A company that will sell deliveries to the Moon needs a full-size working lunar lander with a rover. It will rehearse landing, rover release and driving on Earth, and customers will check their payloads on it. The loads are those of a lunar landing, so that the layout can go on to flight. Launch loads will follow from the launcher's supplier.

The set works in halls and on dusty outdoor test fields. Whatever a hard landing uses up must be replaceable by two people with hand tools. The lander carries two rovers; each set includes one.

The maker is a general prototype works with machining, sheet metal, welding, printing and electronics. It buys in castings, mouldings, forgings, composites, springs and coatings.

| Target | Value |
|---|---|
| Volume | 2 sets a year |
| Lander, ready to land | within 2.8 x 2.8 m, 2.0 m high |
| Dry mass with one rover | at most 400 kg |
| Touchdown | 450 kg at 2 m/s, level, lunar gravity |
| Propellant | two liquids, at least 500 l in all, fed at 17 bar |
| Payload | 100 kg, rovers included |
| Customer places | at least 30 cubes on an 86 mm pitch, beside two dispensers of 106 x 110 x 354 mm |
| Launcher joint | 48 M6 on an 802.6 mm circle, on top |
| Supply | 25 V on both vehicles |
| Rover, ready to drive | within 1,000 x 750 x 700 mm, at most 35 kg empty |
| Rover duty on Earth | 5 kg payload, 3 km/h, 10° slope, turns on the spot, 500 m a charge |
| Rover's view | stereo and telephoto, from at least 0.5 m up |
| Cost | at most €250,000 a set, without engines and avionics |

## Design

**Standing and stopping**

I start with the feet. In a 2.8 m square, with pads of 137 mm radius, four feet put the tipping lines 1,263 mm from the middle. The largest three-footed triangle in that square gives about 755 mm. Four legs win, on the diagonals, which leaves four flat sides free for rovers and payload. My pads measure 2,456 mm over all.

Touchdown brings ½ × 450 × 2² = 900 J. A spring or gas strut would give much of it back, and the lander would hop. I crush aluminium foam instead. Each leg has a telescopic primary strut at 59° that crushes at 3 kN, which alone gives the foot 3 × sin 59° = 2.6 kN. Two side tubes, drawn off their rods at 2 kN each, raise this to about 3.7 kN on average. Even at the first value, four legs less the lunar weight of 0.73 kN stop the lander in 900 / (4 × 2.57 − 0.73) = 94 mm. The primary strut has 180 mm of stroke, about 215 mm at the foot.

The primary tubes are 62 x 3 and 38 x 8 mm. If a pad skids, I estimate that an inner tube with a 5 mm wall would see 440 MPa. Even 7075-T6 has a least yield of only 455 MPa, and a leg that folds could topple the lander onto someone. With 8 mm the section modulus grows from 3,800 to 4,780 mm³, and the stress falls to 350 MPa. That still rules out 6061, but leaves 7075-T6 a margin of 30%. The inner tube bears only on an aluminium plunger and an acetal bush; elsewhere it has room to bow. Six screws free the gland, so crushed cartridges come out with hand tools.

The engine bells end 205 mm above the ground. A rated landing leaves 111 mm, but the full stroke would leave nothing. A taller lander would have room there, yet would lift the rovers too. This stays open: the legs must grow, or the buyer must agree to risk the engines.

**Tanks between two decks**

Two liquids of different density in two tanks would pull the balance to one side. Four tanks, in opposite pairs, don't. Each is 520 mm across and 868 mm long and holds about 144 l, so there are some 570 l in all. At 17 bar a 3 mm wall sees 1.7 × 258.5 / 3 = 146 MPa. Titanium grade 2 yields at 275 MPa and can be spun cold into domes. Aluminium 6061, softened to about 110 MPa beside its welds, would need some 7.5 mm for the same margin, and 9 kg more a tank. The lower boss is nutted to its cone; the upper one slides, so the tank can grow.

The decks are octagons, 1,320 mm across: 3 mm skins on 42 mm of honeycomb, with a sleeve at every bolt. Eight leaning tubes of 42 x 2 mm join them. Carbon tube would be lighter, but needs bonded laminates bought in at two sets a year. Drawn aluminium serves the price, but brings the mass close to its limit. Plates are cut by laser and fittings turned or milled, so almost nothing needs tooling.

**Getting two rovers to the ground**

On the top deck, 1.54 m up, a rover would need a ramp of 4.5 m at 20°. Lying flat with their noses outward, two rovers of 904 mm make the lander 1,320 + 2 × 904 = 3,128 mm wide, which is too much. Standing nose up at the deck's edge, behind doors, they need 2,116 mm over the door faces.

Two arms hold each rover by its four steering housings and swing it out until it is level. Its wheels are then 102 mm above an unsunk lander's ground, and still 8 mm clear after 94 mm of sinking, or 3 mm after the 99 mm of a 470 kg landing. Pads also sink into soft ground, where 3 mm more would ground the wheels too early. So the hinge must go higher, and the swing is to be tested there. Release units let go, and the arms lift so that it can drive away. The rover's middle lies 426 mm along the arms from the hinge and some 95 mm to their side, so it is farthest out, 436 mm, shortly before level: 30 × 9.81 × 0.436 = 128 N m, plus about 12 for the arms. Two actuators of 78 N m give 156. With 5 kg of payload the need is 162, so on Earth we swing the rover empty. On the Moon it needs a sixth. Still, a payload left in by mistake mustn't bring the arms down on someone. The actuators can peak at 156 N m each, and their brakes are specified to hold half as much again as their share of the load, 1.5 × 162 / 2 = 122 N m.

A door of about 6 kg needs 23 N m when level. Its 400 N actuator has a lever of 144 mm at full stroke, which gives 57 N m. Pin pullers lock doors and arms for launch.

The other two sides take payload plates with 28 places each. After the dispensers and the mounting bolts, at least 40 remain. Of these, 37 have through holes and inserts; at the other three, a cube's inserts would come too close to those for a dispenser. Solar panels slope above them.

**A rover that turns on the spot**

Skid steering would save four drives. But to turn 35 kg on the spot at a friction of 0.6, the wheels must overcome about 0.6 × 343 × 0.35 = 72 N m. Over a half track of 0.27 m that is 6.8 N m a wheel. Climbing needs far less: 60 N for a 10° slope and 34 N for soft ground, at a radius of 102 mm, make 2.4 N m a wheel. So I steer all four wheels and size the drive for climbing.

One cartridge, 50 mm across, serves wheels, steering and head pan, nine in all. A frameless motor of 0.1 N m turns a strain wave reducer. At 50 to 1 and 70% efficiency that is 3.5 N m; at 95 rpm the rover does 3.6 km/h. Steering uses 100 to 1, rated at 5 N m against about 0.6 × 86 × 0.031 = 1.6 N m of scrub. A crossed roller bearing carries the output. In the wheel it sits 1 mm from the wheel's middle plane, so the rover's weight hardly tilts it. Lip seals keep dust out. Bought gear motors of 2 N m tilt head and panel; the panel, 1.9 kg at about 35 mm above its axis, asks for 0.5 N m at 45°.

Equal wishbones carry each corner on two springs, one inside the other: a soft one for the Moon and a stiff one that comes in under Earth weight. The body is bent 1.5 mm sheet. Wheels, mast and head are sintered nylon, 3 mm thick in the tyre. Printed aluminium could be thinner, but nylon serves the price, and metal sleeves take the hub screws.

Each corner gets two cables between the wishbones; the wheel's runs on through the hollow steering shaft. They are threaded before their plugs are crimped on. Lander and rover share the same 25 V packs and boards.

**Building and opening it**

Deck fittings and struts come first, then bottles, tanks and the upper deck with its avionics. The lines are welded next; heat shield, ring, carriers, legs, doors and panels follow. On the rover, eight screws let the belly down with battery and boards, while the lid still holds the axles.

**What holds and what is open**

- Size: met; 2,456 mm square and 1,776 mm high.
- Dry mass: to be weighed. On the budget, 330 kg and 30 kg make 360 kg, but I estimate that aluminium struts and skins may bring it to about 397 kg. That leaves under 3 kg for changes. Before release all pieces must be summed; above 400 kg, the deck skins must get thinner. At the full 400 kg and with full payload, 400 − 30 + 100 = 470 kg would land; the legs stop that in 940 / (4 × 2.57 − 0.76) = 99 mm, so the payload needn't shrink.
- Touchdown: stroke met, at 94 mm or less. The inner tube's margin of 30% in a skid rests on my estimate of the load and is to be tested. The side tubes are parallel, so a leg is weakest sideways; its strength that way must be worked out. A rehearsal at full Earth weight could take 900 / (4 × 2.57 − 4.41) = 153 mm and leave the rovers no room to swing level, so it needs a relieving hoist, which isn't in the model yet.
- Propellant: volume met, about 570 l. The feed isn't shown: whether two 18 l helium bottles at 350 bar keep up 17 bar as they cool is to be worked out. At 17 bar the shell is at 53% of yield; the welds at the bosses are to be pressure-tested. Full on Earth, with liquids of about 1.16 kg/l on average, 470 + 660 = 1,130 kg would put 2.8 kN on each foot and could start the crush, so the lander is filled only on its stand.
- Payload of 100 kg: to be tested on the plates' fastenings.
- Customer places: met; 14 beside the dispensers and 23 on the other plate make 37 with a socket, through holes and inserts. Drilled only for the three cubes shown, the two plates would take six.
- Launcher joint: met, 48 M6 on 802.6 mm. Launch is unproved: I estimate that the M6 ends of the ring's ties hold to about 4 g with full tanks. They must be sized anew when the launcher's supplier gives the loads.
- Supply: met, 25 V on both.
- Rover size and mass: met; 904 by about 670 by 618 mm, 30 kg.
- Speed, slope and turning: met; 3.6 km/h, 2.4 of 3.5 N m, and all four wheels steer. The 5 kg payload hangs under the belly from a 6 mm plate on the tray's four screws; this is to be tested.
- Range: met; 500 m uphill takes under 30 Wh of a 600 Wh pack.
- View: met; the stereo lenses are 578 mm up.
- Renewal by hand: to be tested with two people.
- Dust: open. Drives and primary struts have seals, but the rover's body and the avionics case still need gaskets, and covers or plugs for their open windows and cable ports, which the model lacks.
- Volume: to be tested; apart from spinning mandrels and drill jigs there is no tooling to pay off.
- Cost: not costed; a priced parts list must show the €250,000 before release. Drawn aluminium tube, laser-cut plate, nylon prints and one common drive serve it.

Two more weak spots: a stowed rover's wheels clear the door by only 7 mm (their sway at launch must be worked out), and its drop of up to 102 mm on Earth is to be tested. So that it can't fall on a foot, each set has two stacks of six pegged plywood boards, 15 mm thick, which go under its wheels before the arms swing out. Once level, the wheels hang 334 mm below the hinge. The crew measures the hinge's height and lays as many boards as leave a gap, at most 6 × 15 = 90 mm, so no more than 15 mm is left to fall. The top board carries both wheels of a side, and each board below is 90 mm longer, which makes a slope of 9.5° to drive down. A higher hinge will need more boards.

The model below doesn't show the boards; they must be ready before a rover is first let down.

design.py (build123d, millimetres) builds the pieces and their assembly, and ends with product, the parts list, where each made piece names the folder of its shop programs. Its other words: bodies: what moves as one, the first standing still; joins: how the copies of a body hold; joints: a tree, each at 0 in the pose drawn; stops: copies that meet at the end of a range; loops: pins that close a linkage; couples: gears, screws, belts and cables; springs: their two ends; cables: drawn only; order: each copy with the way it comes from, and how far; show: about six seconds of the product at work; carries: the load of its use; yearly: how many are made in a year; spec: the ratings, loads, sizes and flows of such a product; drives: what moves each axis; tools: tool points with their payload; tolerances: datums, sizes and fits that matter, by piece. Part 1 of 5:

FILE: design.py
"""Four-legged lunar lander with two rover bays, and its four-wheeled rover on the floor before it."""

import functools
import math

from build123d import *


# ------------------------------------------------------------------ lander: decks and frame
DECK_HALF, DECK_SIDE = 660, 380  # octagon: centre to a face, half the length of that face
DECK_DIAGONAL = (DECK_HALF + DECK_SIDE) / math.sqrt(2)
DECK_SKIN, DECK_CORE = 3, 42
DECK = DECK_CORE + 2 * DECK_SKIN
LOWER_DECK, UPPER_DECK = 410, 1490  # undersides
FLOOR, CEILING, ROOF_DECK = LOWER_DECK + DECK, UPPER_DECK, UPPER_DECK + DECK
SLEEVE_D = 16  # potted in the core at each bolt
FACES, LEGS = (0, 90, 180, 270), (-45, 45, 135, 225)
BAYS, FRONTS = (0, 180), (270, 90)
CLEVIS_LONG, CLEVIS_BASE, CLEVIS_CHEEK, CLEVIS_SLOT, CLEVIS_PIN, CLEVIS_BOLTS = 44, 12, 8.8, 16.2, 30, 26
PIN_D, LEAD_IN, SLOT_LEAD, LOCK_NUT = 12, 0.8, 1.5, 6
BOND = 0.4  # on the diameter of a bonded tube joint: a glue line of 0.2 on drawn tube
CUP_NOSE, CUP_FLOOR, CUP_END = 30, 62, 110  # from the pin
STRUT_D, STRUT_WALL = 42, 2
STRUT_PLANE, STRUT_FOOT, STRUT_HEAD = 610, 45, 350
STRUT_RISE = CEILING - FLOOR - 2 * CLEVIS_PIN
STRUT_LEAN = math.degrees(math.atan2(STRUT_HEAD - STRUT_FOOT, STRUT_RISE))
STRUT_SPAN = math.hypot(STRUT_HEAD - STRUT_FOOT, STRUT_RISE)
STRUT_TUBE = round(STRUT_SPAN - 2 * CUP_FLOOR)
COLLAR_AT, COLLAR_LONG, COLLAR_D, COLLAR_SCREWS = 615, 50, 48, ((36, 10), (36, 25), (36, 40))
GUSSET, GUSSET_LOW, GUSSET_HIGH = 6, 800, 1170
HARD_POINT_AT, HARD_POINT_FLANGE, HARD_POINT_BOSS, BOLT_WASHER = 650, (52, 3), (18, 12), 1.6

# ------------------------------------------------------------------ lander: tanks and engines
TANK_CIRCLE, TANK_R, TANK_WALL, TANK_SHELL, TANK_POLE = 400, 260, 3, 350, 259
TANK_MID = (FLOOR + CEILING) / 2
CONE_HIGH, CONE_R, CONE_FLANGE, CONE_BOLTS, BOSS_SPIGOT = 62, 65, 10, 57, 24
TANK_SHIM, CONE_SEAT, TANK_WASHER, BOSS_THREAD, BOSS_RELIEF, BOSS_NOSE = 2, 40, 3, (16, 13), (13, 3.5), 6
POLE_R, POLE_THICK, SCREEN, STUB_D, STUB_OUT, ELBOW, LINE_D = 70, 12, (56, 5), 10, 6, 10, 8
VANE, VANES, VANE_WIDE, VANE_TOP, SPONGE_TOP, BAFFLE_WIDE = 1, 4, 25, 380, -340, 50  # heights from the tank's middle
BOSS_NECK = TANK_MID - FLOOR - CONE_HIGH - TANK_SHELL / 2 - TANK_POLE - TANK_SHIM
BOSS_NUT = BOSS_NECK + TANK_SHIM + CONE_HIGH - CONE_SEAT
BOSS_END = BOSS_NUT + BOSS_THREAD[1] + BOSS_NOSE
STUB_END = BOSS_NECK + TANK_SHIM + CONE_HIGH + DECK + STUB_OUT
ENGINE_CIRCLE, ENGINE_FIRST, ENGINE_LONG, ENGINE_BOLTS = 270, -15, 205, 28
SHIELD_R, SHIELD, SHIELD_DROP, SHIELD_HOLE, SHIELD_POSTS = 330, 0.5, 25, 84, (310, 150)
THRUSTER_AT, THRUSTER_BOLTS = (630, -110), 15
VALVE_R, VALVE_HIGH, VALVE_BOLTS = 110, 60, 70
BOTTLE_AT, BOTTLE_R, BOTTLE_HIGH, BOTTLE_BOLTS, HOOP, HOOP_Z, HOOP_SCREWS, HOOP_LINER = 506, 90, 920, 30, 8, 1130, 40, 3
CASE_X, CASE_Y, CASE_BASE, CASE_HIGH, CASE_END, CASE_SHEET, CASE_BOLTS = 228, 204, 6, 76, 10, 1.5, (195, 60)
CASE_SCREWS, LANDER_STOP, LANDER_MAIN = (-170, 0, 170), (655, 35), (680, 35)  # the switches sit on a bay bracket, within reach from the floor
TOP_UNITS = {"Transponder": (180, 310), "Earth antenna": (180, 540), "Star tracker": (90, 330)}  # on the upper deck: face, radius
GROUND_UNITS, GROUND_FACE, UNIT_BOLTS = {"Altimeter": (470, 230), "Landing camera": (470, -230)}, 90, 28  # under the lower deck

# ------------------------------------------------------------------ lander: top ring
RING_R, RING_WIDE, RING_HIGH, RING_Z = 412, 18, 30, 1761
RING_CIRCLE, RING_BOLTS, RING_GROUND, RING_SEAM = 802.6, 48, 0.3, 26.25  # the bolt circle of the launcher's 31.6 inch Lightband separation ring
TIE_NODES, TIE_SPREAD, TIE_D, TIE_FOOT, TIE_EYE = 12, 11, 16, (12, 44, 26), 16
EYE_WIDE, EYE_NECK = 11, 20  # M6 rod end
BRACE_D, BRACE_ANGLE, BRACE_FOOT = 20, 4, (640, 310)
POST, POST_LONG, POST_EYE = 14, 28, 20

# ------------------------------------------------------------------ lander: legs (x outward, y along the pins)
ROOT_R, PRIMARY_SLOPE, FOOT_Z = 705, 59, 65
OUTER_D, OUTER_WALL, OUTER_END = 62, 3, 930
INNER_D, INNER_WALL, INNER_LONG, PISTON_LONG = 38, 8, 1102, 25
GLAND_D, GLAND_SOCKET, GLAND_NOSE, NOSE_R, GLAND_SCREWS, WIPER, WIPER_CLAMP = 68, 40, 45, 22, 8, 2, (32, 12)
GLAND_KEYS, GLAND_KEYS_AT = 6, 10  # M4, from the outer tube's end
OUTER_BORE, LEG_BUSH, LEG_CARTRIDGE, TELESCOPE = OUTER_D - 2 * OUTER_WALL, (48, 22), 190, 180
STOP_RING_D, NOSE_GAP = 47, 1.5  # both leave the inner tube room to bow, so that it bears only on plunger and bush
SIDE_R, SIDE_Y, SIDE_SLOPE, SIDE_LONG, SIDE_END = 690, 133, 28, 768, 660
ROD_D, ABSORBER_PISTON, STROKE, PLUG_END, KEY_AT, HEAD_SPIGOT = 20, 15, 100, 84, 73, (28, 20)
CARTRIDGE_LONG, CARTRIDGE_PLATE, STOP_WASHER = 115, 4, 2.5
SIDE_BORE, ROD_TOP = STRUT_D - 2 * STRUT_WALL, PLUG_END + 2 * CARTRIDGE_LONG + CARTRIDGE_PLATE
GOLD_D, GOLD_START, GOLD_END, GOLD_GROOVE, GOLD_GROOVES = 58, 612, 692, (4, 1.5), (-32, -16, 0, 16)
GOLD_FLUTES, FLUTE_D, FLUTE_DEEP, EYE_BUSH = 16, 16, 1.2, (48, 14)
CROSS_PLATE, CROSS_AT, CHEEK, CHEEK_Y, CHEEK_HIGH, CHEEK_BOLTS = 12, (434, 596), 10, 44, 40, 12
GUIDE_D, GUIDE_LONG, TRUNNION = 86, 24, (10, 22)
LUG_OFFSET, LUG_THICK, LUG_SEAT, LUG_EYE, LUG_FROM_FOOT = 34, 10, 12, 16, 31
LINK_SKIN, LINK_CORE, LINK_TOP, LINK_TIP = 2, 10, 48, 24
PAD_R, PAD_FLAT, PAD_HIGH, PAD_SHEET = 137, 94, 39, 3
FORK_SLOT, FORK_CHEEK, FORK_LONG, FORK_BASE = 30, 10, 28, 24

# ------------------------------------------------------------------ lander: panels and bays (x outward, y along the face)
SKIN, CORE, INSERT_D = 1.5, 10, 8  # a spacer in the core at each screw
CORE_HOLE = INSERT_D + 0.2
PANEL = CORE + 2 * SKIN
CELL, CELL_PITCH, CELL_CORNER, CELL_THICK, FILM = (67, 33), (70, 36), 9, 0.6, 0.5
SOLAR_TOP, SOLAR_SLOPE, SOLAR_SIZE, SOLAR_ROWS, SOLAR_MARGIN, COLUMNS = (700, 1540), 59, (760, 520), 12, 40, 10
ROOF_TOP, ROOF_SLOPE, ROOF_SIZE, ROOF_ROWS, ROOF_MARGIN = (668, 1535), 31, (790, 455), 11, 27
WING_TOP = ((ROOF_TOP[0] + ROOF_SIZE[0] / 2) / math.sqrt(2), ROOF_TOP[1])
WING_SLOPE = math.degrees(math.atan(math.tan(math.radians(ROOF_SLOPE)) * math.sqrt(2)))
WING = [(-196, 0, 2), (184, 0, 2), (458, -359, 2)]
PATCH, PATCH_THICK = [(63, -120, 2), (178, -189, 2), (284, -183, 2), (160, -29, 2)], 10
CLEAT_WIDE, CLEAT_Y, CLEAT_BOLTS, CLEAT_SCREWS, CLEAT_SCREW_AT, WING_CLEAT_Y = 44, 190, ((-20, 11), (-20, -11)), 14, 17, 90
PROP, PROP_Y, PROP_Z, PROP_AT = 12, 170, 1135, 500
DOOR_X, DOOR_TOP, DOOR_SIZE, DOOR_PUSH = 1058, 1285, (790, 775), 225
HINGE, HINGE_Y, HINGE_LUG, HINGE_EYE = (1070, 1297), 180, 15, 9
ROOF_HINGE_SCREWS, DOOR_HINGE_SCREWS = (434, 446), (14, 34)  # down the roof, down the door
LATTICE, LATTICE_Y, LATTICE_X, LATTICE_LOW, STAY_END = 4, 388, 795, 594, (1000, 622)
TONGUE, TONGUE_LEAD, TONGUE_BEVEL, TONGUE_SLOT, CORE_SLOT = (8, 16), 1.5, 20, (4.8, 20), 8  # on a lattice's edge, and its slot inside the door
BLANKET_X, BLANKET_LOW = 700, (461, 520)
RAIL, RAIL_FROM, RAIL_LONG, RAIL_SCREWS = (20, 15), 50, 380, (130, 240, 350)
BRACKET, BRACKET_Y, BRACKET_BOLTS, STAY_START, STAY = 12, 350, (614, 642), (685, 545), 2
CARRIER_HINGE, CARRIER_Y, CARRIER, CARRIER_EDGES, CARRIER_BOSS, CARRIER_LEVEL, CARRIER_SWING = (704, 436), 258, 12, (-58, -28), 36, 90, 97
STOWED_AXLE, STOWED_DECK, HOLD_DOWN = 76, -20, (25, 37)  # a stowed rover's rear axle and deck, from the hinge
TURNER_D, TURNER_LONG, TURNER_FLANGE, TURNER_BOLTS, FLANGE_BOLTS = 80, 90, 6, 32, 22
TURNER_FOOT, TURNER_FOOT_BOLTS = 20, (580, 612, 644)
TURNER_BACK = CARRIER_Y - CARRIER / 2 - TURNER_FLANGE - TURNER_LONG
BACK_BLANKET = ((125, 345), (66, 880))  # across, and up from the hinge
PULLER_D, PULLER_LONG, PULLER_PIN, PULLER_STROKE, PULLER_GAP = 25, 40, 6, 10, 1.5  # the launch locks
LOCK_Z, LOCK_BRACKET, LOCK_WALL, LOCK_BOLTS, LOCK_WINDOW = 1152, 20, 12, (172, 198), (184, 36)
UMBILICAL_X, UMBILICAL_POST, UMBILICAL_BOLTS, CONTACT_SQUEEZE = 644, (12, 44, 52), 14, 2
PUSH_AT, PUSH_Y, PUSH_LUG, PUSH_SCREWS, LUG_FLANGE = (1025, 1140), 371, 12, 16, 6  # door actuator
PLATE_X, PLATE_TOP, PLATE_SIZE, PLATE_SKIN, PLATE_CORE = 680, 988, (686, 526), 2, 15
PLATE, PLATE_INSERT = PLATE_CORE + 2 * PLATE_SKIN, 12
SLOT, SLOT_TOP, SLOT_GRID, SLOT_WINDOW, SLOT_HOLES = 86, 173, (7, 4), (36, 40), 34
PLATE_SPACERS, PLATE_FEET, PLATE_FOOT = (66, 144), (160, 512), (30, 20, 32)
CUBES = ((-1, 1), (1, 1), (1, 3))  # column from the middle, row from the top
DISPENSER, DISPENSER_X, DISPENSER_TOP, DISPENSER_CAP, DISPENSER_ROWS = (106, 110, 354), 248, 254, 20, (300, 470)

# ------------------------------------------------------------------ rover (x forward, y left)
ROVER_AT, ROVER_HEADING, ROVER_RUN = (-45, -1453, 0), -45, 600
AXLE_X, TRACK_Y = 350, 270
WHEEL_R, TYRE_R, TYRE_HALF, TYRE_WALL, SHOULDER, SECTORS, RIBS = 102, 100, 62, 3, (47, 10, 53), 8, 88
BODY_X, BODY_SHEET, RIB = 304, 1.5, 10
TUB = [(110.5, 266), (110.5, 251), (35, 217)]
LID = [(112, 254), (112, 270), (48, 334)]
SPINE, SPINE_X, SPINE_END, SPINE_SCREWS = [(44, 335), (20, 372)], 258, 8, (10, 28)
SEAM_Z, SHELL_SCREWS = 260, 18
RIB_SCREWS, CORE_SCREWS, CABLE_PORT, MID_PORT = ((58, 239), (66, 301)), ((39, 255), (39, 278)), (68, 276), (0, 292)
LID_PORT, SPINE_PORT, CABLE_BUSH, BULKHEAD_BUSH = 150, 70, 16, 18  # for cables
BULKHEAD, CORE_HALF, NOSE_PLATE, NOSE_LONG = 10, 36, 6, 30
NOSE_BACK = [(34, 221, 4), (112, 254, 4), (112, 316, 4), (62, 329, 4)]
NOSE_FRONT = [(34, 224, 4), (91, 252, 4), (91, 308, 4), (56, 322, 4)]
NOSE_SCREWS = (0, 236), (0, 310)
PIVOT_Y, PIVOT_Z, WISHBONE, WISHBONE_HALF, WISHBONE_FORK, SWING = 95, (307, 262), (129, -18), 35, 16, 15
BUSH_PLAY = 0.1  # on the bore of a bronze bush, which closes as it is pressed in
TAIL = (-52, -5, 9)  # tip, underside, top of the upper wishbone's tail
SPRING_Y, SPRING_SEAT, SPRING_D, SPRING_WIRE, SPRING_COILS, SPRING_FREE = 62, 244, 12, 1.4, 12, 75
HELPER_D, HELPER_WIRE, HELPER_COILS, HELPER_FREE = 20, 3.5, 9.5, 62.5
SPRING_LONG = PIVOT_Z[0] + TAIL[1] - SPRING_SEAT
UPRIGHT, UPRIGHT_Z, UPRIGHT_LUG, UPRIGHT_CAP, CAP_SCREWS = 55, (224, 321), 15, 4, 21.5
STEER_Z, ARM_HALF, ARM_PAD, ARM_Y = 221, 26, 14, (-79, -69)
DECK_Z, DECK_END, DECK_SCREWS, BRACE_TIP = 382, 6, (22, 42), 204
PAN_Z, MAST_R, MAST_HIGH, TILT_Z = 392, 31, 86, 175
EAR_Y, EAR_Z, EAR_SCREWS, EAR_HUB = (69, 104), (-37, 32), (27, 82), (18, 11)
HEAD_WALL, HEAD_FRONT, HEAD_FACE = 2.5, 57, 3
HEAD_ROWS = [(-98, 44, 24, -8, 4, 34, 42), (-40, 66, 34, -27, -13, 35, 48), (32, 67, 38, -34, -17, 36, 51), (HEAD_FRONT, 62, 32, -26, -13, 34, 50)]  # x, half width, half flat, four heights
STEREO_BASE, CAMERAS_Z, CAMERA_D, FACE_SCREWS = 80, (11, 20), (29, 34), ((55, -8), (55, 30))
PANEL_AXIS, PANEL_Z, PANEL_SIZE, PANEL_FRAME, PANEL_SKIN, PANEL_ROWS, PANEL_STRINGS = 352, 383, (592, 536), 5, 0.5, 16, 7
PANEL_ARM, PANEL_ARM_X, PANEL_ARM_SCREWS, PANEL_FLANGE = 10, 260, 20, 8
PANEL_CORNER = 32  # clipped, so that the wheel arms steer past the tilted panel up to their bump stops
ANTENNA_PLATE, ANTENNA_AT, STOP_AT, ANTENNA_SCREWS = 4, (-12, 0), (12, 10), 32
MAIN_AT, CHARGE_AT, CHARGE_PAD, ACCESS_D, HUB_SLEEVE, WASHER = (-12, 16), (12, -12), 4, 8, 6, 0.5

# ------------------------------------------------------------------ drive cartridge, from the circular spline's seat
DRIVE_D, DRIVE_BORE, MOTOR_BORE, DRIVE_BACK, DRIVE_FRONT, DRIVE_FACE, BEARING_NIP = 50, 40, 41, 46, -28, -37, 0.15
BEARING, OUTPUT_D, OUTPUT_BOLTS, BACK_BOLTS, CAP_BOLTS, CAP_THICK = (20, 36, 8), 34, 13.5, 22.75, 21.5, 2.5  # crossed rollers 20 x 36 x 8
SPLINE, SPLINE_BOLTS, CUP_DEPTH, CUP_BOSS, CUP_BOLTS, CUP_D, WAVE_HUB = 5, 17.5, 17.2, 2.4, 6.25, 27.8, 8.6  # strain wave set, size 11
ROTOR_BEARING, ROTOR_BEARING_AT, FLANGE_TOP, SNAP_RING, SNAP_PLAY = (8, 16, 5), 10, 13, (16.8, 1), 0.1  # 688, and its ring's groove diameter and thickness
STATOR_AT, STATOR, STATOR_D, WINDING, ROTOR_AT, ROTOR_LONG, ROTOR_BORE = 24, 8, 38, 2.5, 23, 10, 17  # frameless motor 38 x 8
MAGNET_AT, MAGNET, ENCODER_AT, ENCODER_SPACER, ENCODER_SCREWS, GUARD_D = 35.4, 2.5, 38.5, 3, 15.5, 5
GUARD_FROM, GUARD_SCREW, CARRIER_SCREWS, POTTING_AT = DRIVE_FACE + 1.5, DRIVE_FACE + 3, 33.75, DRIVE_BACK + 3.5
GEAR_MOTOR, GEAR_MOTOR_SHAFT, GEAR_MOTOR_BOLTS = (26, 66), (6, 20), 9.5

# ------------------------------------------------------------------ electronics
BOARD = 1.6
DRIVE_BOARD, POWER_BOARD, COMPUTER, MODEM, ENCODER_D, BOARD_EDGE = (90, 72), (80, 140), (65, 56), (60, 44), 38, 4
BATTERY, BATTERY_SCREWS = (190, 112, 72), (101, 40)  # 56 cells of 18.4 x 65 stand in six staggered rows
TRAY, TRAY_Z, TRAY_POSTS, STANDOFFS = (576, 156, 4), 243.5, (190, 22), (8, 30)
BELLY_PLATE, BELLY_HOLES = (400, 56, 6), (150, 20)  # for the rover's payload
ROVER_DRIVERS = [(x, y) for x in (242, -242) for y in (39, -39)]
ROVER_UNITS = {"Power board": [(150, 0)], "Computer": [(-148, 36)], "Modem": [(-148, -36)], "Drive board": ROVER_DRIVERS}
LANDER_UNITS = {"Power board": [(62, 0)], "Computer": [(-70, 36)], "Modem": [(-70, -36)], "Drive board": [(158, 0), (-158, 0)]}
UNIT_SIZES = {"Power board": POWER_BOARD, "Computer": COMPUTER, "Modem": MODEM, "Drive board": DRIVE_BOARD}
PLUG, AXIS_PLUGS, BUS_PLUGS = 10, [(24, 25), (24, -25)], [(-34, 12), (-34, -12)]  # a plug's height, and the drive board's plugs
POWER_PLUGS = {"battery": (-28, 41), "solar": (-31, -26), "umbilical": (-31, -42), "stop": (-31, -55), "main": (-20, -61), "bus 1": (31, 54), "bus 2": (31, 26), "payload": (31, 8), "computer": (31, -16)}
PHASE_PLUG, SENSOR_PLUG, SMALL_PLUG = (0, -9), (0, 11), 6
LANDER_BATTERIES = [(x, y) for x in (108, -108) for y in (136, -136)]

PITCH = {2: 0.4, 2.5: 0.45, 3: 0.5, 4: 0.7, 5: 0.8, 6: 1, 8: 1.25, 10: 1.5, 12: 1.75, 16: 2}
CLEAR = {2: 2.4, 2.5: 2.9, 3: 3.4, 4: 4.5, 5: 5.5, 6: 6.6, 8: 9, 10: 10.5}
X, Y, Z = Vector(1, 0, 0), Vector(0, 1, 0), Vector(0, 0, 1)
UP = (Align.CENTER, Align.CENTER, Align.MIN)
SIDES = (1, -1)
CUT = Mode.SUBTRACT


# ================================================================== sketches and features
def sin(angle):
    return math.sin(math.radians(angle))


def cos(angle):
    return math.cos(math.radians(angle))


def polar(radius, count, first=0, z=0):
    return [(radius * cos(first + 360 * k / count), radius * sin(first + 360 * k / count), z) for k in range(count)]


def corners(x, y):
    return [(a * x, b * y) for a in SIDES for b in SIDES]


def pairs(points):
    return [(side * p[0], *p[1:]) for p in points for side in SIDES]


def both(half):
    """A half outline and its mirror image."""
    return half + [(-p[0], *p[1:]) for p in reversed(half) if p[0]]


def frame(origin, z, x):
    z, x = Vector(z).normalized(), Vector(x)
    return Location(Plane(Vector(origin), x_dir=x - z * x.dot(z), z_dir=z))


def aim(origin, z):
    return frame(origin, z, X if abs(Vector(z).normalized().X) < 0.9 else Y)


def point(place, *at):
    return (place * Pos(*at)).position


def heading(place, way):
    return point(place, *way) - place.position


def outline(points, plane=Plane.XY):
    """A face through (x, y) corners; a third number rounds the corner, or chamfers it if negative."""
    spots, runs = [Vector(p[0], p[1]) for p in points], []
    for k, p in enumerate(points):
        here, size = spots[k], p[2] if len(p) > 2 else 0
        back, on = (spots[k - 1] - here).normalized(), (spots[(k + 1) % len(spots)] - here).normalized()
        half = back.get_angle(on) / 2
        reach = size * cos(half) / sin(half) if size > 0 else -size
        middle = here + (back + on).normalized() * (size / sin(half) - size) if size > 0 else None
        runs.append((here + back * reach, middle, here + on * reach))
    edges = []
    for (start, middle, end), following in zip(runs, runs[1:] + runs[:1]):
        if middle is not None:
            edges.append(Edge.make_three_point_arc(start, middle, end))
        elif (end - start).length > 1e-6:
            edges.append(Edge.make_line(start, end))
        if (following[0] - end).length > 1e-6:
            edges.append(Edge.make_line(end, following[0]))
    return Face(Wire(edges)).moved(Location(plane))


def oblong(wide, high, radius=0, at=(0, 0)):
    return [(at[0] + a * wide / 2, at[1] + b * high / 2, radius) for a, b in ((1, 1), (-1, 1), (-1, -1), (1, -1))]


def inset(points, by):
    """The polyline moved to its left; the ends move square to their edges."""
    spots = [Vector(p[0], p[1]) for p in points]
    lefts = [Z.cross((b - a).normalized()) for a, b in zip(spots, spots[1:])]
    moves = [(a + b) / (1 + a.dot(b)) for a, b in zip(lefts[:1] + lefts, lefts + lefts[-1:])]
    return [((p + m * by).X, (p + m * by).Y) for p, m in zip(spots, moves)]


def shrunk(points, by, radius):
    """A closed anticlockwise outline, smaller all round."""
    return [(*p, radius) for p in inset([points[-1], *points, points[0]], by)[1:-1]]


def bent(outer, sheet):
    """The section of a sheet whose outer face follows the anticlockwise polyline; the bend radius is one thickness."""
    rounded = lambda line, radius: [line[0][:2], *((*p[:2], radius) for p in line[1:-1]), line[-1][:2]]
    return rounded(outer, 2 * sheet) + rounded(inset(outer, sheet), sheet)[::-1]


def pad(points, thick, plane=Plane.XY, mode=Mode.ADD):
    extrude(outline(points, plane), amount=thick, dir=plane.z_dir, mode=mode)


def spun(points, mode=Mode.ADD):
    """(radius, z) corners, turned about z."""
    revolve(outline(points, Plane.XZ), Axis.Z, mode=mode)


def annulus(bore, outside, start, end, edge=0.0):
    spun([(bore / 2, start, -edge), (outside / 2, start, -edge), (outside / 2, end, -edge), (bore / 2, end, -edge)])


def peg(points, way, d, long, mode=Mode.ADD):
    with Locations(*[aim(p, way) for p in points]):
        Cylinder(d / 2, long, align=UP, mode=mode)


def drill(points, way, d, deep):
    peg(points, way, d, deep, CUT)


def tap(points, way, size, deep):
    """Blind tapped holes: the thread, then the core hole and the drill's point."""
    core, floor = (size - PITCH[size]) / 2, deep + 2 * PITCH[size]
    hole = Solid.revolve(outline([(0, 0), (size / 2, 0), (size / 2, deep), (core, deep), (core, floor), (0, floor + 0.6 * core)], Plane.XZ), 360, Axis.Z)
    add([hole.moved(aim(p, way)) for p in points], mode=CUT)


def pierce(points, d, thick):
    drill([(p[0], p[1], 0) for p in points], Z, d, thick)


def countersink(points, way, size):
    """For ISO 10642 heads."""
    with Locations(*[aim(p, way) for p in points]):
        Cone(1.12 * size, size / 2, 0.62 * size, align=UP, mode=CUT)


def lead_in(points, way, d):
    with Locations(*[aim(p, way) for p in points]):
        Cone(d / 2 + LEAD_IN, d / 2, LEAD_IN, align=UP, mode=CUT)


def block(x, y, z, mode=Mode.ADD):
    with Locations((x[0], y[0], z[0])):
        Box(x[1] - x[0], y[1] - y[0], z[1] - z[0], align=Align.MIN, mode=mode)


def swung(at, angle):
    return at[0] * cos(angle) - at[1] * sin(angle), at[0] * sin(angle) + at[1] * cos(angle)


# ================================================================== lander: where its parts meet
def sloping(top, slope):
    """A panel's outer face in its face's frame: z outward, x along the top edge, y up the slope."""
    return frame((top[0], 0, top[1]), (sin(slope), 0, cos(slope)), Y)


def along(origin, way):
    """A strut's frame: z along it, y along the pins."""
    return frame(origin, way, Y.cross(way))


def crossing(a, a_way, b, b_way):
    """How far from a along a_way the two lines cross."""
    return (b - a).cross(b_way).Y / a_way.cross(b_way).Y


SOLAR, ROOF, WINGS = sloping(SOLAR_TOP, SOLAR_SLOPE), sloping(ROOF_TOP, ROOF_SLOPE), sloping(WING_TOP, WING_SLOPE)
DOOR, PAYLOAD = sloping((DOOR_X, DOOR_TOP), 90), sloping((PLATE_X, PLATE_TOP), 90)
UPRIGHT_PLANE = Rot(90, 0, 0)  # a plate drawn as (x, z); its thickness runs toward -y

ROOT, DOWN = Vector(ROOT_R, 0, CEILING - CLEVIS_PIN), Vector(cos(PRIMARY_SLOPE), 0, -sin(PRIMARY_SLOPE))
PRIMARY_LONG = (ROOT.Z - FOOT_Z) / sin(PRIMARY_SLOPE)
FOOT = ROOT + DOWN * PRIMARY_LONG
FOOT_CUP = PRIMARY_LONG - LUG_FROM_FOOT - LUG_THICK / 2 + CUP_NOSE
INNER_START = FOOT_CUP - CUP_FLOOR - INNER_LONG
PLUNGER_AT = CUP_FLOOR + 2 * LEG_CARTRIDGE + CARTRIDGE_PLATE
SIDE_ROOT, OUTWARD = Vector(SIDE_R, 0, FLOOR + CLEVIS_PIN), Vector(cos(SIDE_SLOPE), 0, sin(SIDE_SLOPE))
KNEE = SIDE_ROOT + OUTWARD * SIDE_LONG
ANKLE = FOOT - DOWN * LUG_FROM_FOOT + DOWN.cross(Y) * LUG_OFFSET
LINK_SPAN = (KNEE - ANKLE).length
GUIDE_AT = crossing(SIDE_ROOT, OUTWARD, ROOT, DOWN)
GUIDE = SIDE_ROOT + OUTWARD * GUIDE_AT
PRIMARY, SIDE_FRAME = along(ROOT, DOWN), along(SIDE_ROOT, OUTWARD)
LINK = frame(KNEE, Y.cross(KNEE - ANKLE), Y) * Pos(0, 0, CLEVIS_PIN)
LINK_PINS = [(SIDE_Y, 0), (-SIDE_Y, 0), (0, -LINK_SPAN)]
LINK_BOLTS = [(x, y + side * CLEVIS_BOLTS / 2) for x, y in LINK_PINS for side in SIDES]


def strut_place(side):
    """A frame strut, from its lower pin: z along it, y along the pins, x toward the middle of the face."""
    return frame((STRUT_PLANE, side * STRUT_FOOT, FLOOR + CLEVIS_PIN), (0, side * sin(STRUT_LEAN), cos(STRUT_LEAN)), Y * -side)


def collar_place(side):
    """Its tab lies on the gusset's outer face."""
    return strut_place(side) * (Pos(0, 0, COLLAR_AT + COLLAR_LONG) * Rot(180, 0, 0) if side < 0 else Pos(0, 0, COLLAR_AT))


def tie_ends(node, side):
    """Ball centre and bolt direction at the foot, then at the ring."""
    step, out = 360 / TIE_NODES, RING_R + EYE_WIDE / 2
    foot, head = Rot(0, 0, node * step), Rot(0, 0, (node + side / 2) * step)
    return (point(foot, out, side * TIE_SPREAD, ROOF_DECK + TIE_EYE), heading(foot, X)), (point(head, out, -side * TIE_SPREAD, RING_Z), heading(head, X))


def brace_ends(side):
    """The place of the post, the ball centre and the bolt direction on the deck, then on the ring."""
    ring = Rot(0, 0, side * BRACE_ANGLE)
    posts = [(Vector(BRACE_FOOT[0], side * BRACE_FOOT[1], ROOF_DECK), Z), (point(ring, RING_R, 0, RING_Z), heading(ring, X))]
    balls = [base + axis * POST_EYE for base, axis in posts]
    for _ in range(8):
        bolts = [axis.cross(balls[1] - balls[0]).normalized() * side * way for (_, axis), way in zip(posts, SIDES)]
        balls = [base + axis * POST_EYE + bolt * (POST + EYE_WIDE) / 2 for (base, axis), bolt in zip(posts, bolts)]
    return [(frame(base, axis, bolt), ball, bolt) for (base, axis), ball, bolt in zip(posts, balls, bolts)]


TIE = tie_ends(0, 1)[1][0] - tie_ends(0, 1)[0][0]
TIE_TILT, TIE_LONG = TIE.get_angle(X) - 90, round(TIE.length - 2 * EYE_NECK)
BRACE_LONG = round((brace_ends(1)[1][1] - brace_ends(1)[0][1]).length - 2 * EYE_NECK)
HANGING = Rot(180, 0, 0)
ENGINES = [(0, 0, 0), *polar(ENGINE_CIRCLE, 6, ENGINE_FIRST)]
CLEVIS_HOLES = [(side * CLEVIS_BOLTS / 2, 0) for side in SIDES]
CONE_HOLES = polar(CONE_BOLTS, 3)
SHIELD_HOLES = polar(SHIELD_POSTS[0], 6, ENGINE_FIRST + 30) + polar(SHIELD_POSTS[1], 3, ENGINE_FIRST + 30)
UNIT_HOLES, POST_HOLES, TIE_HOLES = ([(0, side * y) for side in SIDES] for y in (UNIT_BOLTS, UMBILICAL_BOLTS, TIE_SPREAD))


def around(angles, *places):
    return [Rot(0, 0, angle) * place for angle in angles for place in places]


# What is bolted to the decks: the piece, its places, and its tapped holes.
ON_FLOOR = [
    ("Clevis", around(LEGS, Pos(SIDE_R, SIDE_Y, FLOOR), Pos(SIDE_R, -SIDE_Y, FLOOR) * Rot(0, 0, 180)), CLEVIS_HOLES),
    ("Clevis", around(FACES, *[Pos(STRUT_PLANE, side * STRUT_FOOT, FLOOR) * Rot(0, 0, 90) for side in SIDES]), CLEVIS_HOLES),
    ("Tank cone", around(LEGS, Pos(TANK_CIRCLE, 0, FLOOR)), CONE_HOLES),
    ("Bay bracket", around(BAYS, Pos(0, BRACKET_Y, FLOOR), Pos(0, -BRACKET_Y - BRACKET, FLOOR)), [(x, BRACKET / 2) for x in BRACKET_BOLTS]),
    ("Carrier bracket", around(BAYS, Pos(0, TURNER_BACK - TURNER_FOOT, FLOOR), Pos(0, -TURNER_BACK, FLOOR)), [(x, TURNER_FOOT / 2) for x in TURNER_FOOT_BOLTS]),
    ("Plate foot", around(FRONTS, *[Pos(PLATE_X - PLATE - PLATE_FOOT[0] / 2, side * PLATE_FEET[0], FLOOR) for side in SIDES]), [(-5, 0)]),
    ("Helium bottle", around(FRONTS, Pos(BOTTLE_AT, 0, FLOOR)), [(side * BOTTLE_BOLTS, 0) for side in SIDES]),
    ("Valve module", [Pos(0, 0, FLOOR)], [(side * VALVE_BOLTS, 0) for side in SIDES]),
    ("Umbilical post", around(BAYS, Pos(UMBILICAL_X, 0, FLOOR)), POST_HOLES),
    ("Hard point", around(LEGS, Pos(HARD_POINT_AT, 0, FLOOR)), [(0, 0)]),
]
UNDER_FLOOR = [
    ("Main engine", [Pos(x, y, LOWER_DECK) * HANGING for x, y, _ in ENGINES], [(side * ENGINE_BOLTS, 0) for side in SIDES]),
    ("Thruster pair", around(FACES, Pos(*THRUSTER_AT, LOWER_DECK) * HANGING), [(0, side * THRUSTER_BOLTS) for side in SIDES]),
    ("Shield post", [Pos(x, y, LOWER_DECK) * HANGING for x, y, _ in SHIELD_HOLES], [(0, 0)]),
    *((name, around([GROUND_FACE], Pos(*at, LOWER_DECK) * HANGING), UNIT_HOLES) for name, at in GROUND_UNITS.items()),
]
UNDER_CEILING = [
    ("Clevis", around(LEGS, Pos(ROOT_R, 0, CEILING) * HANGING), CLEVIS_HOLES),
    ("Clevis", around(FACES, *[Pos(STRUT_PLANE, side * STRUT_HEAD, CEILING) * Rot(0, 0, -90) * HANGING for side in SIDES]), CLEVIS_HOLES),
    ("Tank cone", around(LEGS, Pos(TANK_CIRCLE, 0, CEILING) * HANGING), CONE_HOLES),
    ("Solar cleat", around(FRONTS, *[Pos(DECK_HALF, side * CLEAT_Y, CEILING) for side in SIDES]), CLEAT_BOLTS),
    ("Roof cleat", around(BAYS, *[Pos(DECK_HALF, side * CLEAT_Y, CEILING) for side in SIDES]), CLEAT_BOLTS),
    ("Wing cleat", [Rot(0, 0, bay - side * 45) * Pos(DECK_DIAGONAL, side * WING_CLEAT_Y, CEILING) for bay in BAYS for side in SIDES], CLEAT_BOLTS),
]
ON_ROOF_DECK = [
    ("Tie foot", around(range(0, 360, 360 // TIE_NODES), Pos(RING_R - TIE_FOOT[0] / 2, 0, ROOF_DECK)), TIE_HOLES),
    ("Brace post", around(FACES, *[brace_ends(side)[0][0] for side in SIDES]), [(0, 0)]),
    *((name, around([face], Pos(radius, 0, ROOF_DECK)), UNIT_HOLES) for name, (face, radius) in TOP_UNITS.items()),
    ("Case base", [Pos(0, 0, ROOF_DECK)], corners(*CASE_BOLTS)),
]


def bolt_spots(fittings):
    return [(spot.X, spot.Y) for _, places, holes in fittings for place in places for hole in holes for spot in [point(place, *hole)]]


LOWER_BOLTS, UPPER_BOLTS = bolt_spots(ON_FLOOR + UNDER_FLOOR), bolt_spots(UNDER_CEILING + ON_ROOF_DECK)
PORT_D, FEED_R, GAS_PORT, THRUSTER_PORT = 30, 80, 250, (575, THRUSTER_AT[1])  # for hoses and cables
LOWER_PORTS = ENGINES + polar(TANK_CIRCLE, 4, 45) + polar(FEED_R, 4, 45) + [swung(THRUSTER_PORT, face) for face in FACES] + [swung(at, GROUND_FACE) for at in GROUND_UNITS.values()]
UPPER_PORTS = polar(TANK_CIRCLE, 4, 45) + [(0, 0), (0, GAS_PORT), (0, -GAS_PORT)] + [swung((radius, 0), face) for face, radius in TOP_UNITS.values()]


# ================================================================== lander: decks and frame
def deck_layer(thick, bolts, bolt_d, ports):
    with BuildPart() as layer:
        pad([(*swung((DECK_HALF, y), face), 4) for face in FACES for y in (-DECK_SIDE, DECK_SIDE)], thick)
        pierce(bolts, bolt_d, thick)
        pierce(ports, PORT_D, thick)
    return layer.part


def make_lower_deck_skin():
    return deck_layer(DECK_SKIN, LOWER_BOLTS, CLEAR[6], LOWER_PORTS)


def make_lower_deck_core():
    return deck_layer(DECK_CORE, LOWER_BOLTS, SLEEVE_D + 0.2, LOWER_PORTS)


def make_upper_deck_skin():
    return deck_layer(DECK_SKIN, UPPER_BOLTS, CLEAR[6], UPPER_PORTS)


def make_upper_deck_core():
    return deck_layer(DECK_CORE, UPPER_BOLTS, SLEEVE_D + 0.2, UPPER_PORTS)


def tube(bore, outside, long, edge=0.0):
    with BuildPart() as length:
        annulus(bore, outside, 0, long, edge)
    return length.part


def make_deck_sleeve():
    return tube(CLEAR[6], SLEEVE_D, DECK_CORE)


def make_hard_point():
    """A wide nut for the bolt that holds the deck on its assembly stand."""
    (flange, thick), (boss, high) = HARD_POINT_FLANGE, HARD_POINT_BOSS
    with BuildPart() as nut:
        spun([(3, 0), (flange / 2, 0), (flange / 2, thick, -1), (boss / 2, thick), (boss / 2, high, -1), (3, high)])
    return nut.part


def forked(long, base, cheek, slot, pin):
    """A base with two round-topped cheeks."""
    radius = min(long / 2 - 0.5, 17)
    pad(both([(long / 2, 0), (long / 2, base), (radius, pin + radius, radius - 1)]), slot + 2 * cheek, Plane.XZ.offset(-slot / 2 - cheek))
    block((-long, long), (-slot / 2, slot / 2), (base, 2 * pin), CUT)


def make_clevis():
    with BuildPart() as clevis:
        forked(CLEVIS_LONG, CLEVIS_BASE, CLEVIS_CHEEK, CLEVIS_SLOT, CLEVIS_PIN)
        top = clevis.part.bounding_box().max.Z
        pad(both([(CLEVIS_SLOT / 2, top - SLOT_LEAD), (CLEVIS_SLOT / 2 + 2 * SLOT_LEAD, top + SLOT_LEAD)]), CLEVIS_LONG, Plane.YZ.offset(-CLEVIS_LONG / 2), CUT)
        drill([(0, 0, CLEVIS_PIN)], -Y, PIN_D, CLEVIS_LONG)
        lead_in([(0, -CLEVIS_SLOT / 2 - CLEVIS_CHEEK, CLEVIS_PIN)], Y, PIN_D)
        drill([(0, 0, CLEVIS_PIN)], Y, 10, CLEVIS_LONG)  # M10 for the shoulder screw
        pierce(CLEVIS_HOLES, 6, CLEVIS_BASE)
    return clevis.part


def cup(tube_d):
    """A tube's bonded end, tapped M12 for its rod end; the origin is the pin."""
    with BuildPart() as end:
        spun([(6, CUP_NOSE), (10, CUP_NOSE), (tube_d / 2 + 3, CUP_FLOOR - 6), (tube_d / 2 + 3, CUP_END, -0.5), ((tube_d + BOND) / 2, CUP_END, -0.5), ((tube_d + BOND) / 2, CUP_FLOOR), (6, CUP_FLOOR)])
    return end.part


def make_strut_cup():
    return cup(STRUT_D)


def make_frame_strut():
    return tube(STRUT_D - 2 * STRUT_WALL, STRUT_D, STRUT_TUBE)


def make_strut_collar():
    with BuildPart() as collar:
        Cylinder(COLLAR_D / 2, COLLAR_LONG, align=UP)
        block((0, COLLAR_SCREWS[0][0] + 8), (GUSSET / 2, GUSSET / 2 + 6), (0, COLLAR_LONG))
        fillet([e for e in collar.edges().filter_by(Axis.Z) if abs(math.hypot(e.center().X, e.center().Y) - COLLAR_D / 2) < 0.01 and e.center().Y > 1], 5.5)
        Cylinder((STRUT_D + BOND) / 2, COLLAR_LONG, align=UP, mode=CUT)
        drill([(x, 0, z) for x, z in COLLAR_SCREWS], Y, CLEAR[4], COLLAR_D)
    return collar.part


GUSSET_HOLES = pairs([tuple(point(collar_place(1), x, 0, z))[1:] for x, z in COLLAR_SCREWS])


def gusset_edge(z):
    return STRUT_FOOT + (z - FLOOR - CLEVIS_PIN) * sin(STRUT_LEAN) / cos(STRUT_LEAN) - 31


def make_gusset():
    """Drawn as (along the face, height)."""
    with BuildPart() as gusset:
        pad(both([(gusset_edge(GUSSET_LOW), GUSSET_LOW, 15), (gusset_edge(GUSSET_HIGH), GUSSET_HIGH, 25)]), GUSSET)
        for side in SIDES:
            pad([(side * x, z, 18) for x, z in ((36, 890), (82, 890), (136, 1098), (36, 1030))], GUSSET, mode=CUT)
        pierce(GUSSET_HOLES, 4, GUSSET)
        pierce(pairs([(PROP_Y, PROP_Z), (HOOP_SCREWS, HOOP_Z)]), CLEAR[4], GUSSET)
        pierce(pairs([(PLATE_SPACERS[0], PLATE_TOP - PLATE_SPACERS[1])]), 6, GUSSET)
    return gusset.part


def make_bay_gusset():
    """The notch lets a stowed rover's head through."""
    with BuildPart() as gusset:
        pad(both([(gusset_edge(GUSSET_LOW), GUSSET_LOW, 15), (gusset_edge(GUSSET_HIGH), GUSSET_HIGH, 25), (150, GUSSET_HIGH, 15), (110, 960, 40)]), GUSSET)
        pierce(GUSSET_HOLES, 4, GUSSET)
        pierce(pairs([(y, LOCK_Z) for y in LOCK_BOLTS]), CLEAR[6], GUSSET)
    return gusset.part


def make_bottle_hoop():
    """Steadies a helium bottle from the gusset; the origin is on the bottle's axis."""
    reach, outside = STRUT_PLANE - GUSSET / 2 - BOTTLE_AT, BOTTLE_R + HOOP_LINER + 5.5
    with BuildPart() as hoop:
        Cylinder(outside, HOOP, align=UP)
        pad([(0, -HOOP_SCREWS - 10), (reach, -HOOP_SCREWS - 10), (reach, HOOP_SCREWS + 10), (0, HOOP_SCREWS + 10)], HOOP)
        pierce([(0, 0)], 2 * (BOTTLE_R + HOOP_LINER), HOOP)
        tap([(reach, side * HOOP_SCREWS, HOOP / 2) for side in SIDES], -X, 4, 8)
    return hoop.part


def make_hoop_liner():
    """Keeps the hoop off the bottle's fibres, and gives as the bottle swells by 1.3 mm."""
    return tube(2 * BOTTLE_R - 0.6, 2 * (BOTTLE_R + HOOP_LINER) - 0.1, HOOP)


def make_heat_shield():
    """Hangs between the glowing chambers and the bonded deck with its feed lines; it passes over the bells."""
    with BuildPart() as shield:
        Cylinder(SHIELD_R, SHIELD, align=UP)
        pierce(ENGINES, SHIELD_HOLE, SHIELD)
        pierce(SHIELD_HOLES, CLEAR[6], SHIELD)
    return shield.part


# ================================================================== lander: tanks
def dome_radius(radius, pole):
    return math.sqrt(radius**2 - pole**2)


def make_tank_dome():
    inner, pole = TANK_R - TANK_WALL, TANK_POLE - TANK_WALL
    with BuildPart() as dome:
        with BuildSketch(Plane.XZ):
            with BuildLine():
                RadiusArc((TANK_R, 0), (dome_radius(TANK_R, TANK_POLE), TANK_POLE), -TANK_R)
                Polyline((dome_radius(TANK_R, TANK_POLE), TANK_POLE), (16, TANK_POLE), (16, pole), (dome_radius(inner, pole), pole))
                RadiusArc((dome_radius(inner, pole), pole), (inner, 0), inner)
                Line((inner, 0), (TANK_R, 0))
            make_face()
        revolve(axis=Axis.Z)
    return dome.part


def make_tank_shell():
    return tube(2 * (TANK_R - TANK_WALL), 2 * TANK_R, TANK_SHELL)


def make_tank_boss():
    """Comes through the dome from inside and is welded at neck and rim; its thick flange spreads the full tank's weight."""
    inner, (thread, long), (relief, wide), spigot = TANK_R - TANK_WALL, BOSS_THREAD, BOSS_RELIEF, BOSS_SPIGOT / 2 - 0.1
    rim, floor, bore = dome_radius(inner, POLE_R) - TANK_POLE, -TANK_WALL - POLE_THICK, STUB_D / 2 - 1
    with BuildPart() as boss:
        spun([(bore, floor), (POLE_R, floor), (POLE_R, rim), (dome_radius(inner, TANK_POLE - TANK_WALL), -TANK_WALL), (15.8, -TANK_WALL), (15.8, BOSS_NECK), (spigot, BOSS_NECK), (spigot, BOSS_NUT - wide, -1.5),
              (relief / 2, BOSS_NUT - wide), (relief / 2, BOSS_NUT), (thread / 2, BOSS_NUT), (thread / 2, BOSS_NUT + long, -1.2), (STUB_D / 2, BOSS_NUT + long), (STUB_D / 2, BOSS_END), (bore, BOSS_END)])
    return boss.part


def make_tank_stub():
    """Ends beyond the deck, where an orbital head welds the line on."""
    return tube(STUB_D - 2, STUB_D, STUB_END - BOSS_END)


def make_tank_shim():
    """Faced to suit each tank, so that the upper boss has as much room to slide in its cone."""
    return tube(BOSS_SPIGOT + 0.2, 32, TANK_SHIM)


VANE_R, TANK_SUMP = TANK_R - TANK_WALL - 0.1, TANK_WALL + POLE_THICK - TANK_POLE - TANK_SHELL / 2


def make_tank_vane():
    """In weightlessness the liquid creeps down the corner between vane and wall; the wide feet hold it over the outlet's screen."""
    step, over = SCREEN[0] / 2 + 1, TANK_SUMP + SCREEN[1] + 0.5
    with BuildPart() as room:
        with BuildSketch():
            SlotCenterToCenter(TANK_SHELL, 2 * (VANE_R - VANE_WIDE), rotation=90)
        extrude(amount=VANE)
        block((-TANK_R, TANK_R), (TANK_SUMP, SPONGE_TOP), (0, VANE), CUT)
    with BuildPart() as vane:
        with BuildSketch():
            SlotCenterToCenter(TANK_SHELL, 2 * VANE_R, rotation=90)
        extrude(amount=VANE)
        pad([(4, over), (step, over), (step, TANK_SUMP), (TANK_R, TANK_SUMP), (TANK_R, VANE_TOP), (4, VANE_TOP)], VANE, mode=Mode.INTERSECT)
        add(room.part, mode=CUT)
    return vane.part


def make_slosh_baffle():
    with BuildPart() as baffle:
        annulus(2 * (VANE_R - BAFFLE_WIDE), 2 * VANE_R, 0, VANE)
        with PolarLocations(VANE_R, VANES):
            Box(2 * VANE_WIDE + 0.2, VANE + 0.2, VANE, align=UP, mode=CUT)
    return baffle.part


CONE_VENTS = [(Vector(x, y, z), -(Vector(x, y, 0).normalized() * cos(30) + Z * sin(30))) for x, y, z in polar(42, 6, 30, 26)]


def make_tank_cone():
    with BuildPart() as cone:
        spun([(40, 0), (CONE_R, 0, -0.5), (CONE_R, CONE_FLANGE, -0.5), (50, CONE_FLANGE), (20, CONE_HIGH), (BOSS_SPIGOT / 2, CONE_HIGH, -1), (BOSS_SPIGOT / 2, CONE_SEAT), (18, CONE_SEAT)])
        pierce(CONE_HOLES, 6, CONE_FLANGE)
        for at, way in CONE_VENTS:
            drill([at], way, 9, 22)
    return cone.part

# ================================================================== lander: top ring
def make_top_ring():  # the hoop's ends are butt-welded and dressed; the seam is left out
    with BuildPart() as ring:
        annulus(2 * (RING_R - RING_WIDE), 2 * RING_R, -RING_HIGH / 2, RING_HIGH / 2 - RING_GROUND)
        tap(polar(RING_CIRCLE / 2, RING_BOLTS, 0, RING_HIGH / 2 - RING_GROUND), -Z, 6, 12)
        for node in around([(k + 0.5) * 360 / TIE_NODES for k in range(TIE_NODES)], Location()):
            drill([point(node, RING_R + 1, side * TIE_SPREAD) for side in SIDES], heading(node, -X), 6, RING_WIDE + 3)
        for node in around(FACES, Rot(0, 0, BRACE_ANGLE), Rot(0, 0, -BRACE_ANGLE)):
            drill([point(node, RING_R + 1, 0)], heading(node, -X), CLEAR[6], RING_WIDE + 3)
    return ring.part


def tie_bar(d, long):
    with BuildPart() as bar:
        Cylinder(d / 2, long, align=UP)
        tap([(0, 0, 0)], Z, 6, 14)
        tap([(0, 0, long)], -Z, 6, 14)
    return bar.part


def make_ring_tie():
    return tie_bar(TIE_D, TIE_LONG)


def make_ring_brace():
    return tie_bar(BRACE_D, BRACE_LONG)


def make_tie_foot():
    thick, long, high = TIE_FOOT
    with BuildPart() as foot:
        pad(both([(long / 2, 0), (long / 2, high, 8)]), thick, Plane.YZ.offset(-thick / 2))
        drill([(thick / 2, side * TIE_SPREAD, TIE_EYE) for side in SIDES], -X, 6, thick)
        tap([(x, y, 0) for x, y in TIE_HOLES], Z, 6, 8.5)
    return foot.part


def make_brace_post():
    with BuildPart() as post:
        Box(POST, POST, POST_LONG, align=UP)
        tap([(0, 0, 0)], Z, 6, 11)
        drill([(POST / 2, 0, POST_EYE)], -X, 6, POST)
    return post.part


# ================================================================== lander: legs
def make_primary_cup():
    return cup(OUTER_D)


def make_foot_cup():
    return cup(INNER_D)


def make_outer_tube():
    long = OUTER_END - CUP_FLOOR
    with BuildPart() as outer:
        annulus(OUTER_BORE, OUTER_D, 0, long)
        for way in polar(1, GLAND_KEYS):
            drill([(0, 0, long - GLAND_KEYS_AT)], way, 4, OUTER_D)
    return outer.part


def make_inner_tube():
    return tube(INNER_D - 2 * INNER_WALL, INNER_D, INNER_LONG)


def make_leg_piston():
    """A stop ring, clear of the bore; it meets the bush when the strut is fully out."""
    return tube(INNER_D + BOND, STOP_RING_D, PISTON_LONG, 0.5)


def make_leg_plunger():
    """Caps the inner tube and crushes the cartridges; the origin is its face."""
    floor, radius, socket_ = INNER_START - PLUNGER_AT, OUTER_BORE / 2 - 0.25, (INNER_D + BOND) / 2
    with BuildPart() as plunger:
        spun([(4, 0), (radius, 0, -0.5), (radius, floor + PISTON_LONG, -0.5), (socket_, floor + PISTON_LONG, -0.5), (socket_, floor), (4, floor)])
    return plunger.part


def make_leg_plate():
    return tube(8, OUTER_BORE - 0.5, CARTRIDGE_PLATE)


def make_leg_gland():
    """The origin is the outer tube's end. It unscrews, so that crushed cartridges can be changed; two screws keep the bush in it."""
    socket_, bore, (seat, deep) = (OUTER_D + BOND) / 2, INNER_D / 2 + NOSE_GAP, LEG_BUSH
    with BuildPart() as gland:
        spun([(socket_, -GLAND_SOCKET, -0.5), (GLAND_D / 2, -GLAND_SOCKET, -0.5), (GLAND_D / 2, 14), (27, 27), (NOSE_R, 27), (NOSE_R, GLAND_NOSE, -0.5), (bore, GLAND_NOSE), (bore, deep), (seat / 2, deep), (seat / 2, 0, -0.5), (socket_, 0)])
        for side in SIDES:
            drill([(0, 0, GLAND_SCREWS)], Y * side, 8, GLAND_D)
        for way in polar(1, GLAND_KEYS):
            drill([(0, 0, -GLAND_KEYS_AT)], way, CLEAR[4], GLAND_D)
    return gland.part


def make_leg_bush():
    with BuildPart() as bush:
        annulus(INNER_D + 0.4, LEG_BUSH[0] - 0.1, 0, LEG_BUSH[1], 0.5)
        for side in SIDES:
            drill([(0, 0, GLAND_SCREWS)], Y * side, 8.2, GLAND_D)
    return bush.part


def make_foot_lug():
    """Clamped between foot cup and lock nut; its eye carries the link."""
    with BuildPart() as lug:
        pad([(-LUG_SEAT, -LUG_THICK / 2), (LUG_SEAT + 2, -LUG_THICK / 2, 4.5), (24, -12, 4), (LUG_OFFSET + 12, -12, 11), (LUG_OFFSET + 12, 12, 11), (24, 12, 4), (LUG_SEAT + 2, LUG_THICK / 2, 4.5), (-LUG_SEAT, LUG_THICK / 2)], 2 * LUG_SEAT, Plane.XZ.offset(-LUG_SEAT))
        for y in (LUG_EYE / 2, -LUG_SEAT):
            block((LUG_SEAT, 2 * LUG_OFFSET), (y, y + LUG_SEAT - LUG_EYE / 2), (-12, 12), CUT)
        drill([(0, 0, -12)], Z, 12.5, 24)
        drill([(LUG_OFFSET, -LUG_EYE / 2, 0)], Y, PIN_D, LUG_EYE)
    return lug.part


def make_guide_ring():
    with BuildPart() as ring:
        annulus(OUTER_D + 0.3, GUIDE_D, -GUIDE_LONG / 2, GUIDE_LONG / 2, 1)
        for side in SIDES:
            drill([(0, 0, 0)], Y * side, TRUNNION[0] - 0.03, GUIDE_D)
    return ring.part


def make_guide_cheek():
    long = CROSS_AT[1] - CROSS_AT[0] - CROSS_PLATE
    with BuildPart() as cheek:
        pad(oblong(long, CHEEK_HIGH, 1, (long / 2, 0)), CHEEK)
        pierce([(GUIDE_AT - CROSS_AT[0] - CROSS_PLATE, 0)], TRUNNION[0] + 0.05, CHEEK)
        for x, way in ((0, X), (long, -X)):
            tap([(x, side * CHEEK_BOLTS, CHEEK / 2) for side in SIDES], way, 6, 15)
    return cheek.part


def make_cross_plate():
    """The dip lets the primary strut lean as it strokes."""
    eye = 33
    with BuildPart() as plate:
        pad(both([(24, -44, 30), (62, -20, 12), (104, -16, 12), (SIDE_Y - 14, -eye, 20), (SIDE_Y + eye, -eye, eye - 1), (SIDE_Y + eye, eye, eye - 1), (SIDE_Y - 14, eye, 20), (104, 16, 12), (80, 16, 12), (64, 24, 8), (39, 24, 6), (39, -6, 20), (18, -24, 20)]), CROSS_PLATE)
        pierce(pairs([(SIDE_Y, 0)]), EYE_BUSH[0] + 0.3, CROSS_PLATE)
        pierce(corners(CHEEK_Y + CHEEK / 2, CHEEK_BOLTS), CLEAR[6], CROSS_PLATE)
    return plate.part


def make_eye_bush():
    return tube(STRUT_D + BOND, *EYE_BUSH, 0.3)


def make_side_tube():
    return tube(SIDE_BORE, STRUT_D, SIDE_END - PLUG_END)


def make_absorber_sleeve():
    """Bonded on the side tube; the heads of the gland's four screws key into it."""
    with BuildPart() as sleeve:
        spun([(SIDE_BORE / 2, CUP_FLOOR, -0.5), (STRUT_D / 2 + 3, CUP_FLOOR), (STRUT_D / 2 + 3, CUP_END, -0.5), ((STRUT_D + BOND) / 2, CUP_END, -0.5), ((STRUT_D + BOND) / 2, PLUG_END), (SIDE_BORE / 2, PLUG_END)])
        for way in polar(1, 4):
            drill([(0, 0, KEY_AT)], way, 7.1, STRUT_D)
    return sleeve.part


def make_absorber_gland():
    """Guides the rod, and drives the cartridges against the piston as the leg splays."""
    plug, bore = SIDE_BORE / 2 - 0.05, ROD_D / 2 + 0.05
    with BuildPart() as gland:
        spun([(bore, CUP_NOSE), (12.5, CUP_NOSE), (STRUT_D / 2 + 3, CUP_FLOOR - 6), (STRUT_D / 2 + 3, CUP_FLOOR), (plug, CUP_FLOOR), (plug, PLUG_END, -0.5), (bore, PLUG_END)])
        for way in polar(1, 4):
            drill([(0, 0, KEY_AT)], way, 4, STRUT_D)
    return gland.part


FLUTE_SPOTS, FLUTE_END = polar((GOLD_D + FLUTE_D) / 2 - FLUTE_DEEP, GOLD_FLUTES, 0, GOLD_END - SIDE_END), GOLD_GROOVES[0] - GOLD_GROOVE[0] / 2


def grooved_collar():
    """The origin is the tube's end."""
    start, end, socket_ = GOLD_START - SIDE_END, GOLD_END - SIDE_END, (STRUT_D + BOND) / 2
    with BuildPart() as collar:
        spun([(socket_, start, -0.5), (GOLD_D / 2, start, -1), (GOLD_D / 2, end, -2), (HEAD_SPIGOT[0] / 2, end, -0.5), (HEAD_SPIGOT[0] / 2, 0), (socket_, 0)])
        for z in GOLD_GROOVES:
            spun(oblong(2 * GOLD_GROOVE[1], GOLD_GROOVE[0], at=(GOLD_D / 2, z)), CUT)
    return collar.part


def make_gold_collar():
    with BuildPart() as collar:
        add(grooved_collar())
        drill(FLUTE_SPOTS, -Z, FLUTE_D, GOLD_END - SIDE_END - FLUTE_END)
    return collar.part


def make_absorber_rod():
    long = ROD_TOP - CUP_NOSE
    with BuildPart() as rod:
        Cylinder(ROD_D / 2, long, align=UP)
        tap([(0, 0, 0)], Z, 12, 27)
        tap([(0, 0, long)], -Z, 8, 17)
    return rod.part


def make_absorber_piston():
    return tube(CLEAR[8], SIDE_BORE - 0.3, ABSORBER_PISTON, 0.5)


def make_cartridge_plate():
    return tube(ROD_D + 0.5, SIDE_BORE - 0.5, CARTRIDGE_PLATE)


def make_knee_head():
    long, radius = SIDE_LONG - CUP_NOSE - GOLD_END, HEAD_SPIGOT[0] / 2 - 0.05
    with BuildPart() as head:
        spun([(0, -HEAD_SPIGOT[1]), (radius, -HEAD_SPIGOT[1], -0.5), (radius, 0), (19, 0, -0.5), (19, long - 16), (13, long), (0, long)])
        tap([(0, 0, long)], -Z, 12, 27)
    return head.part
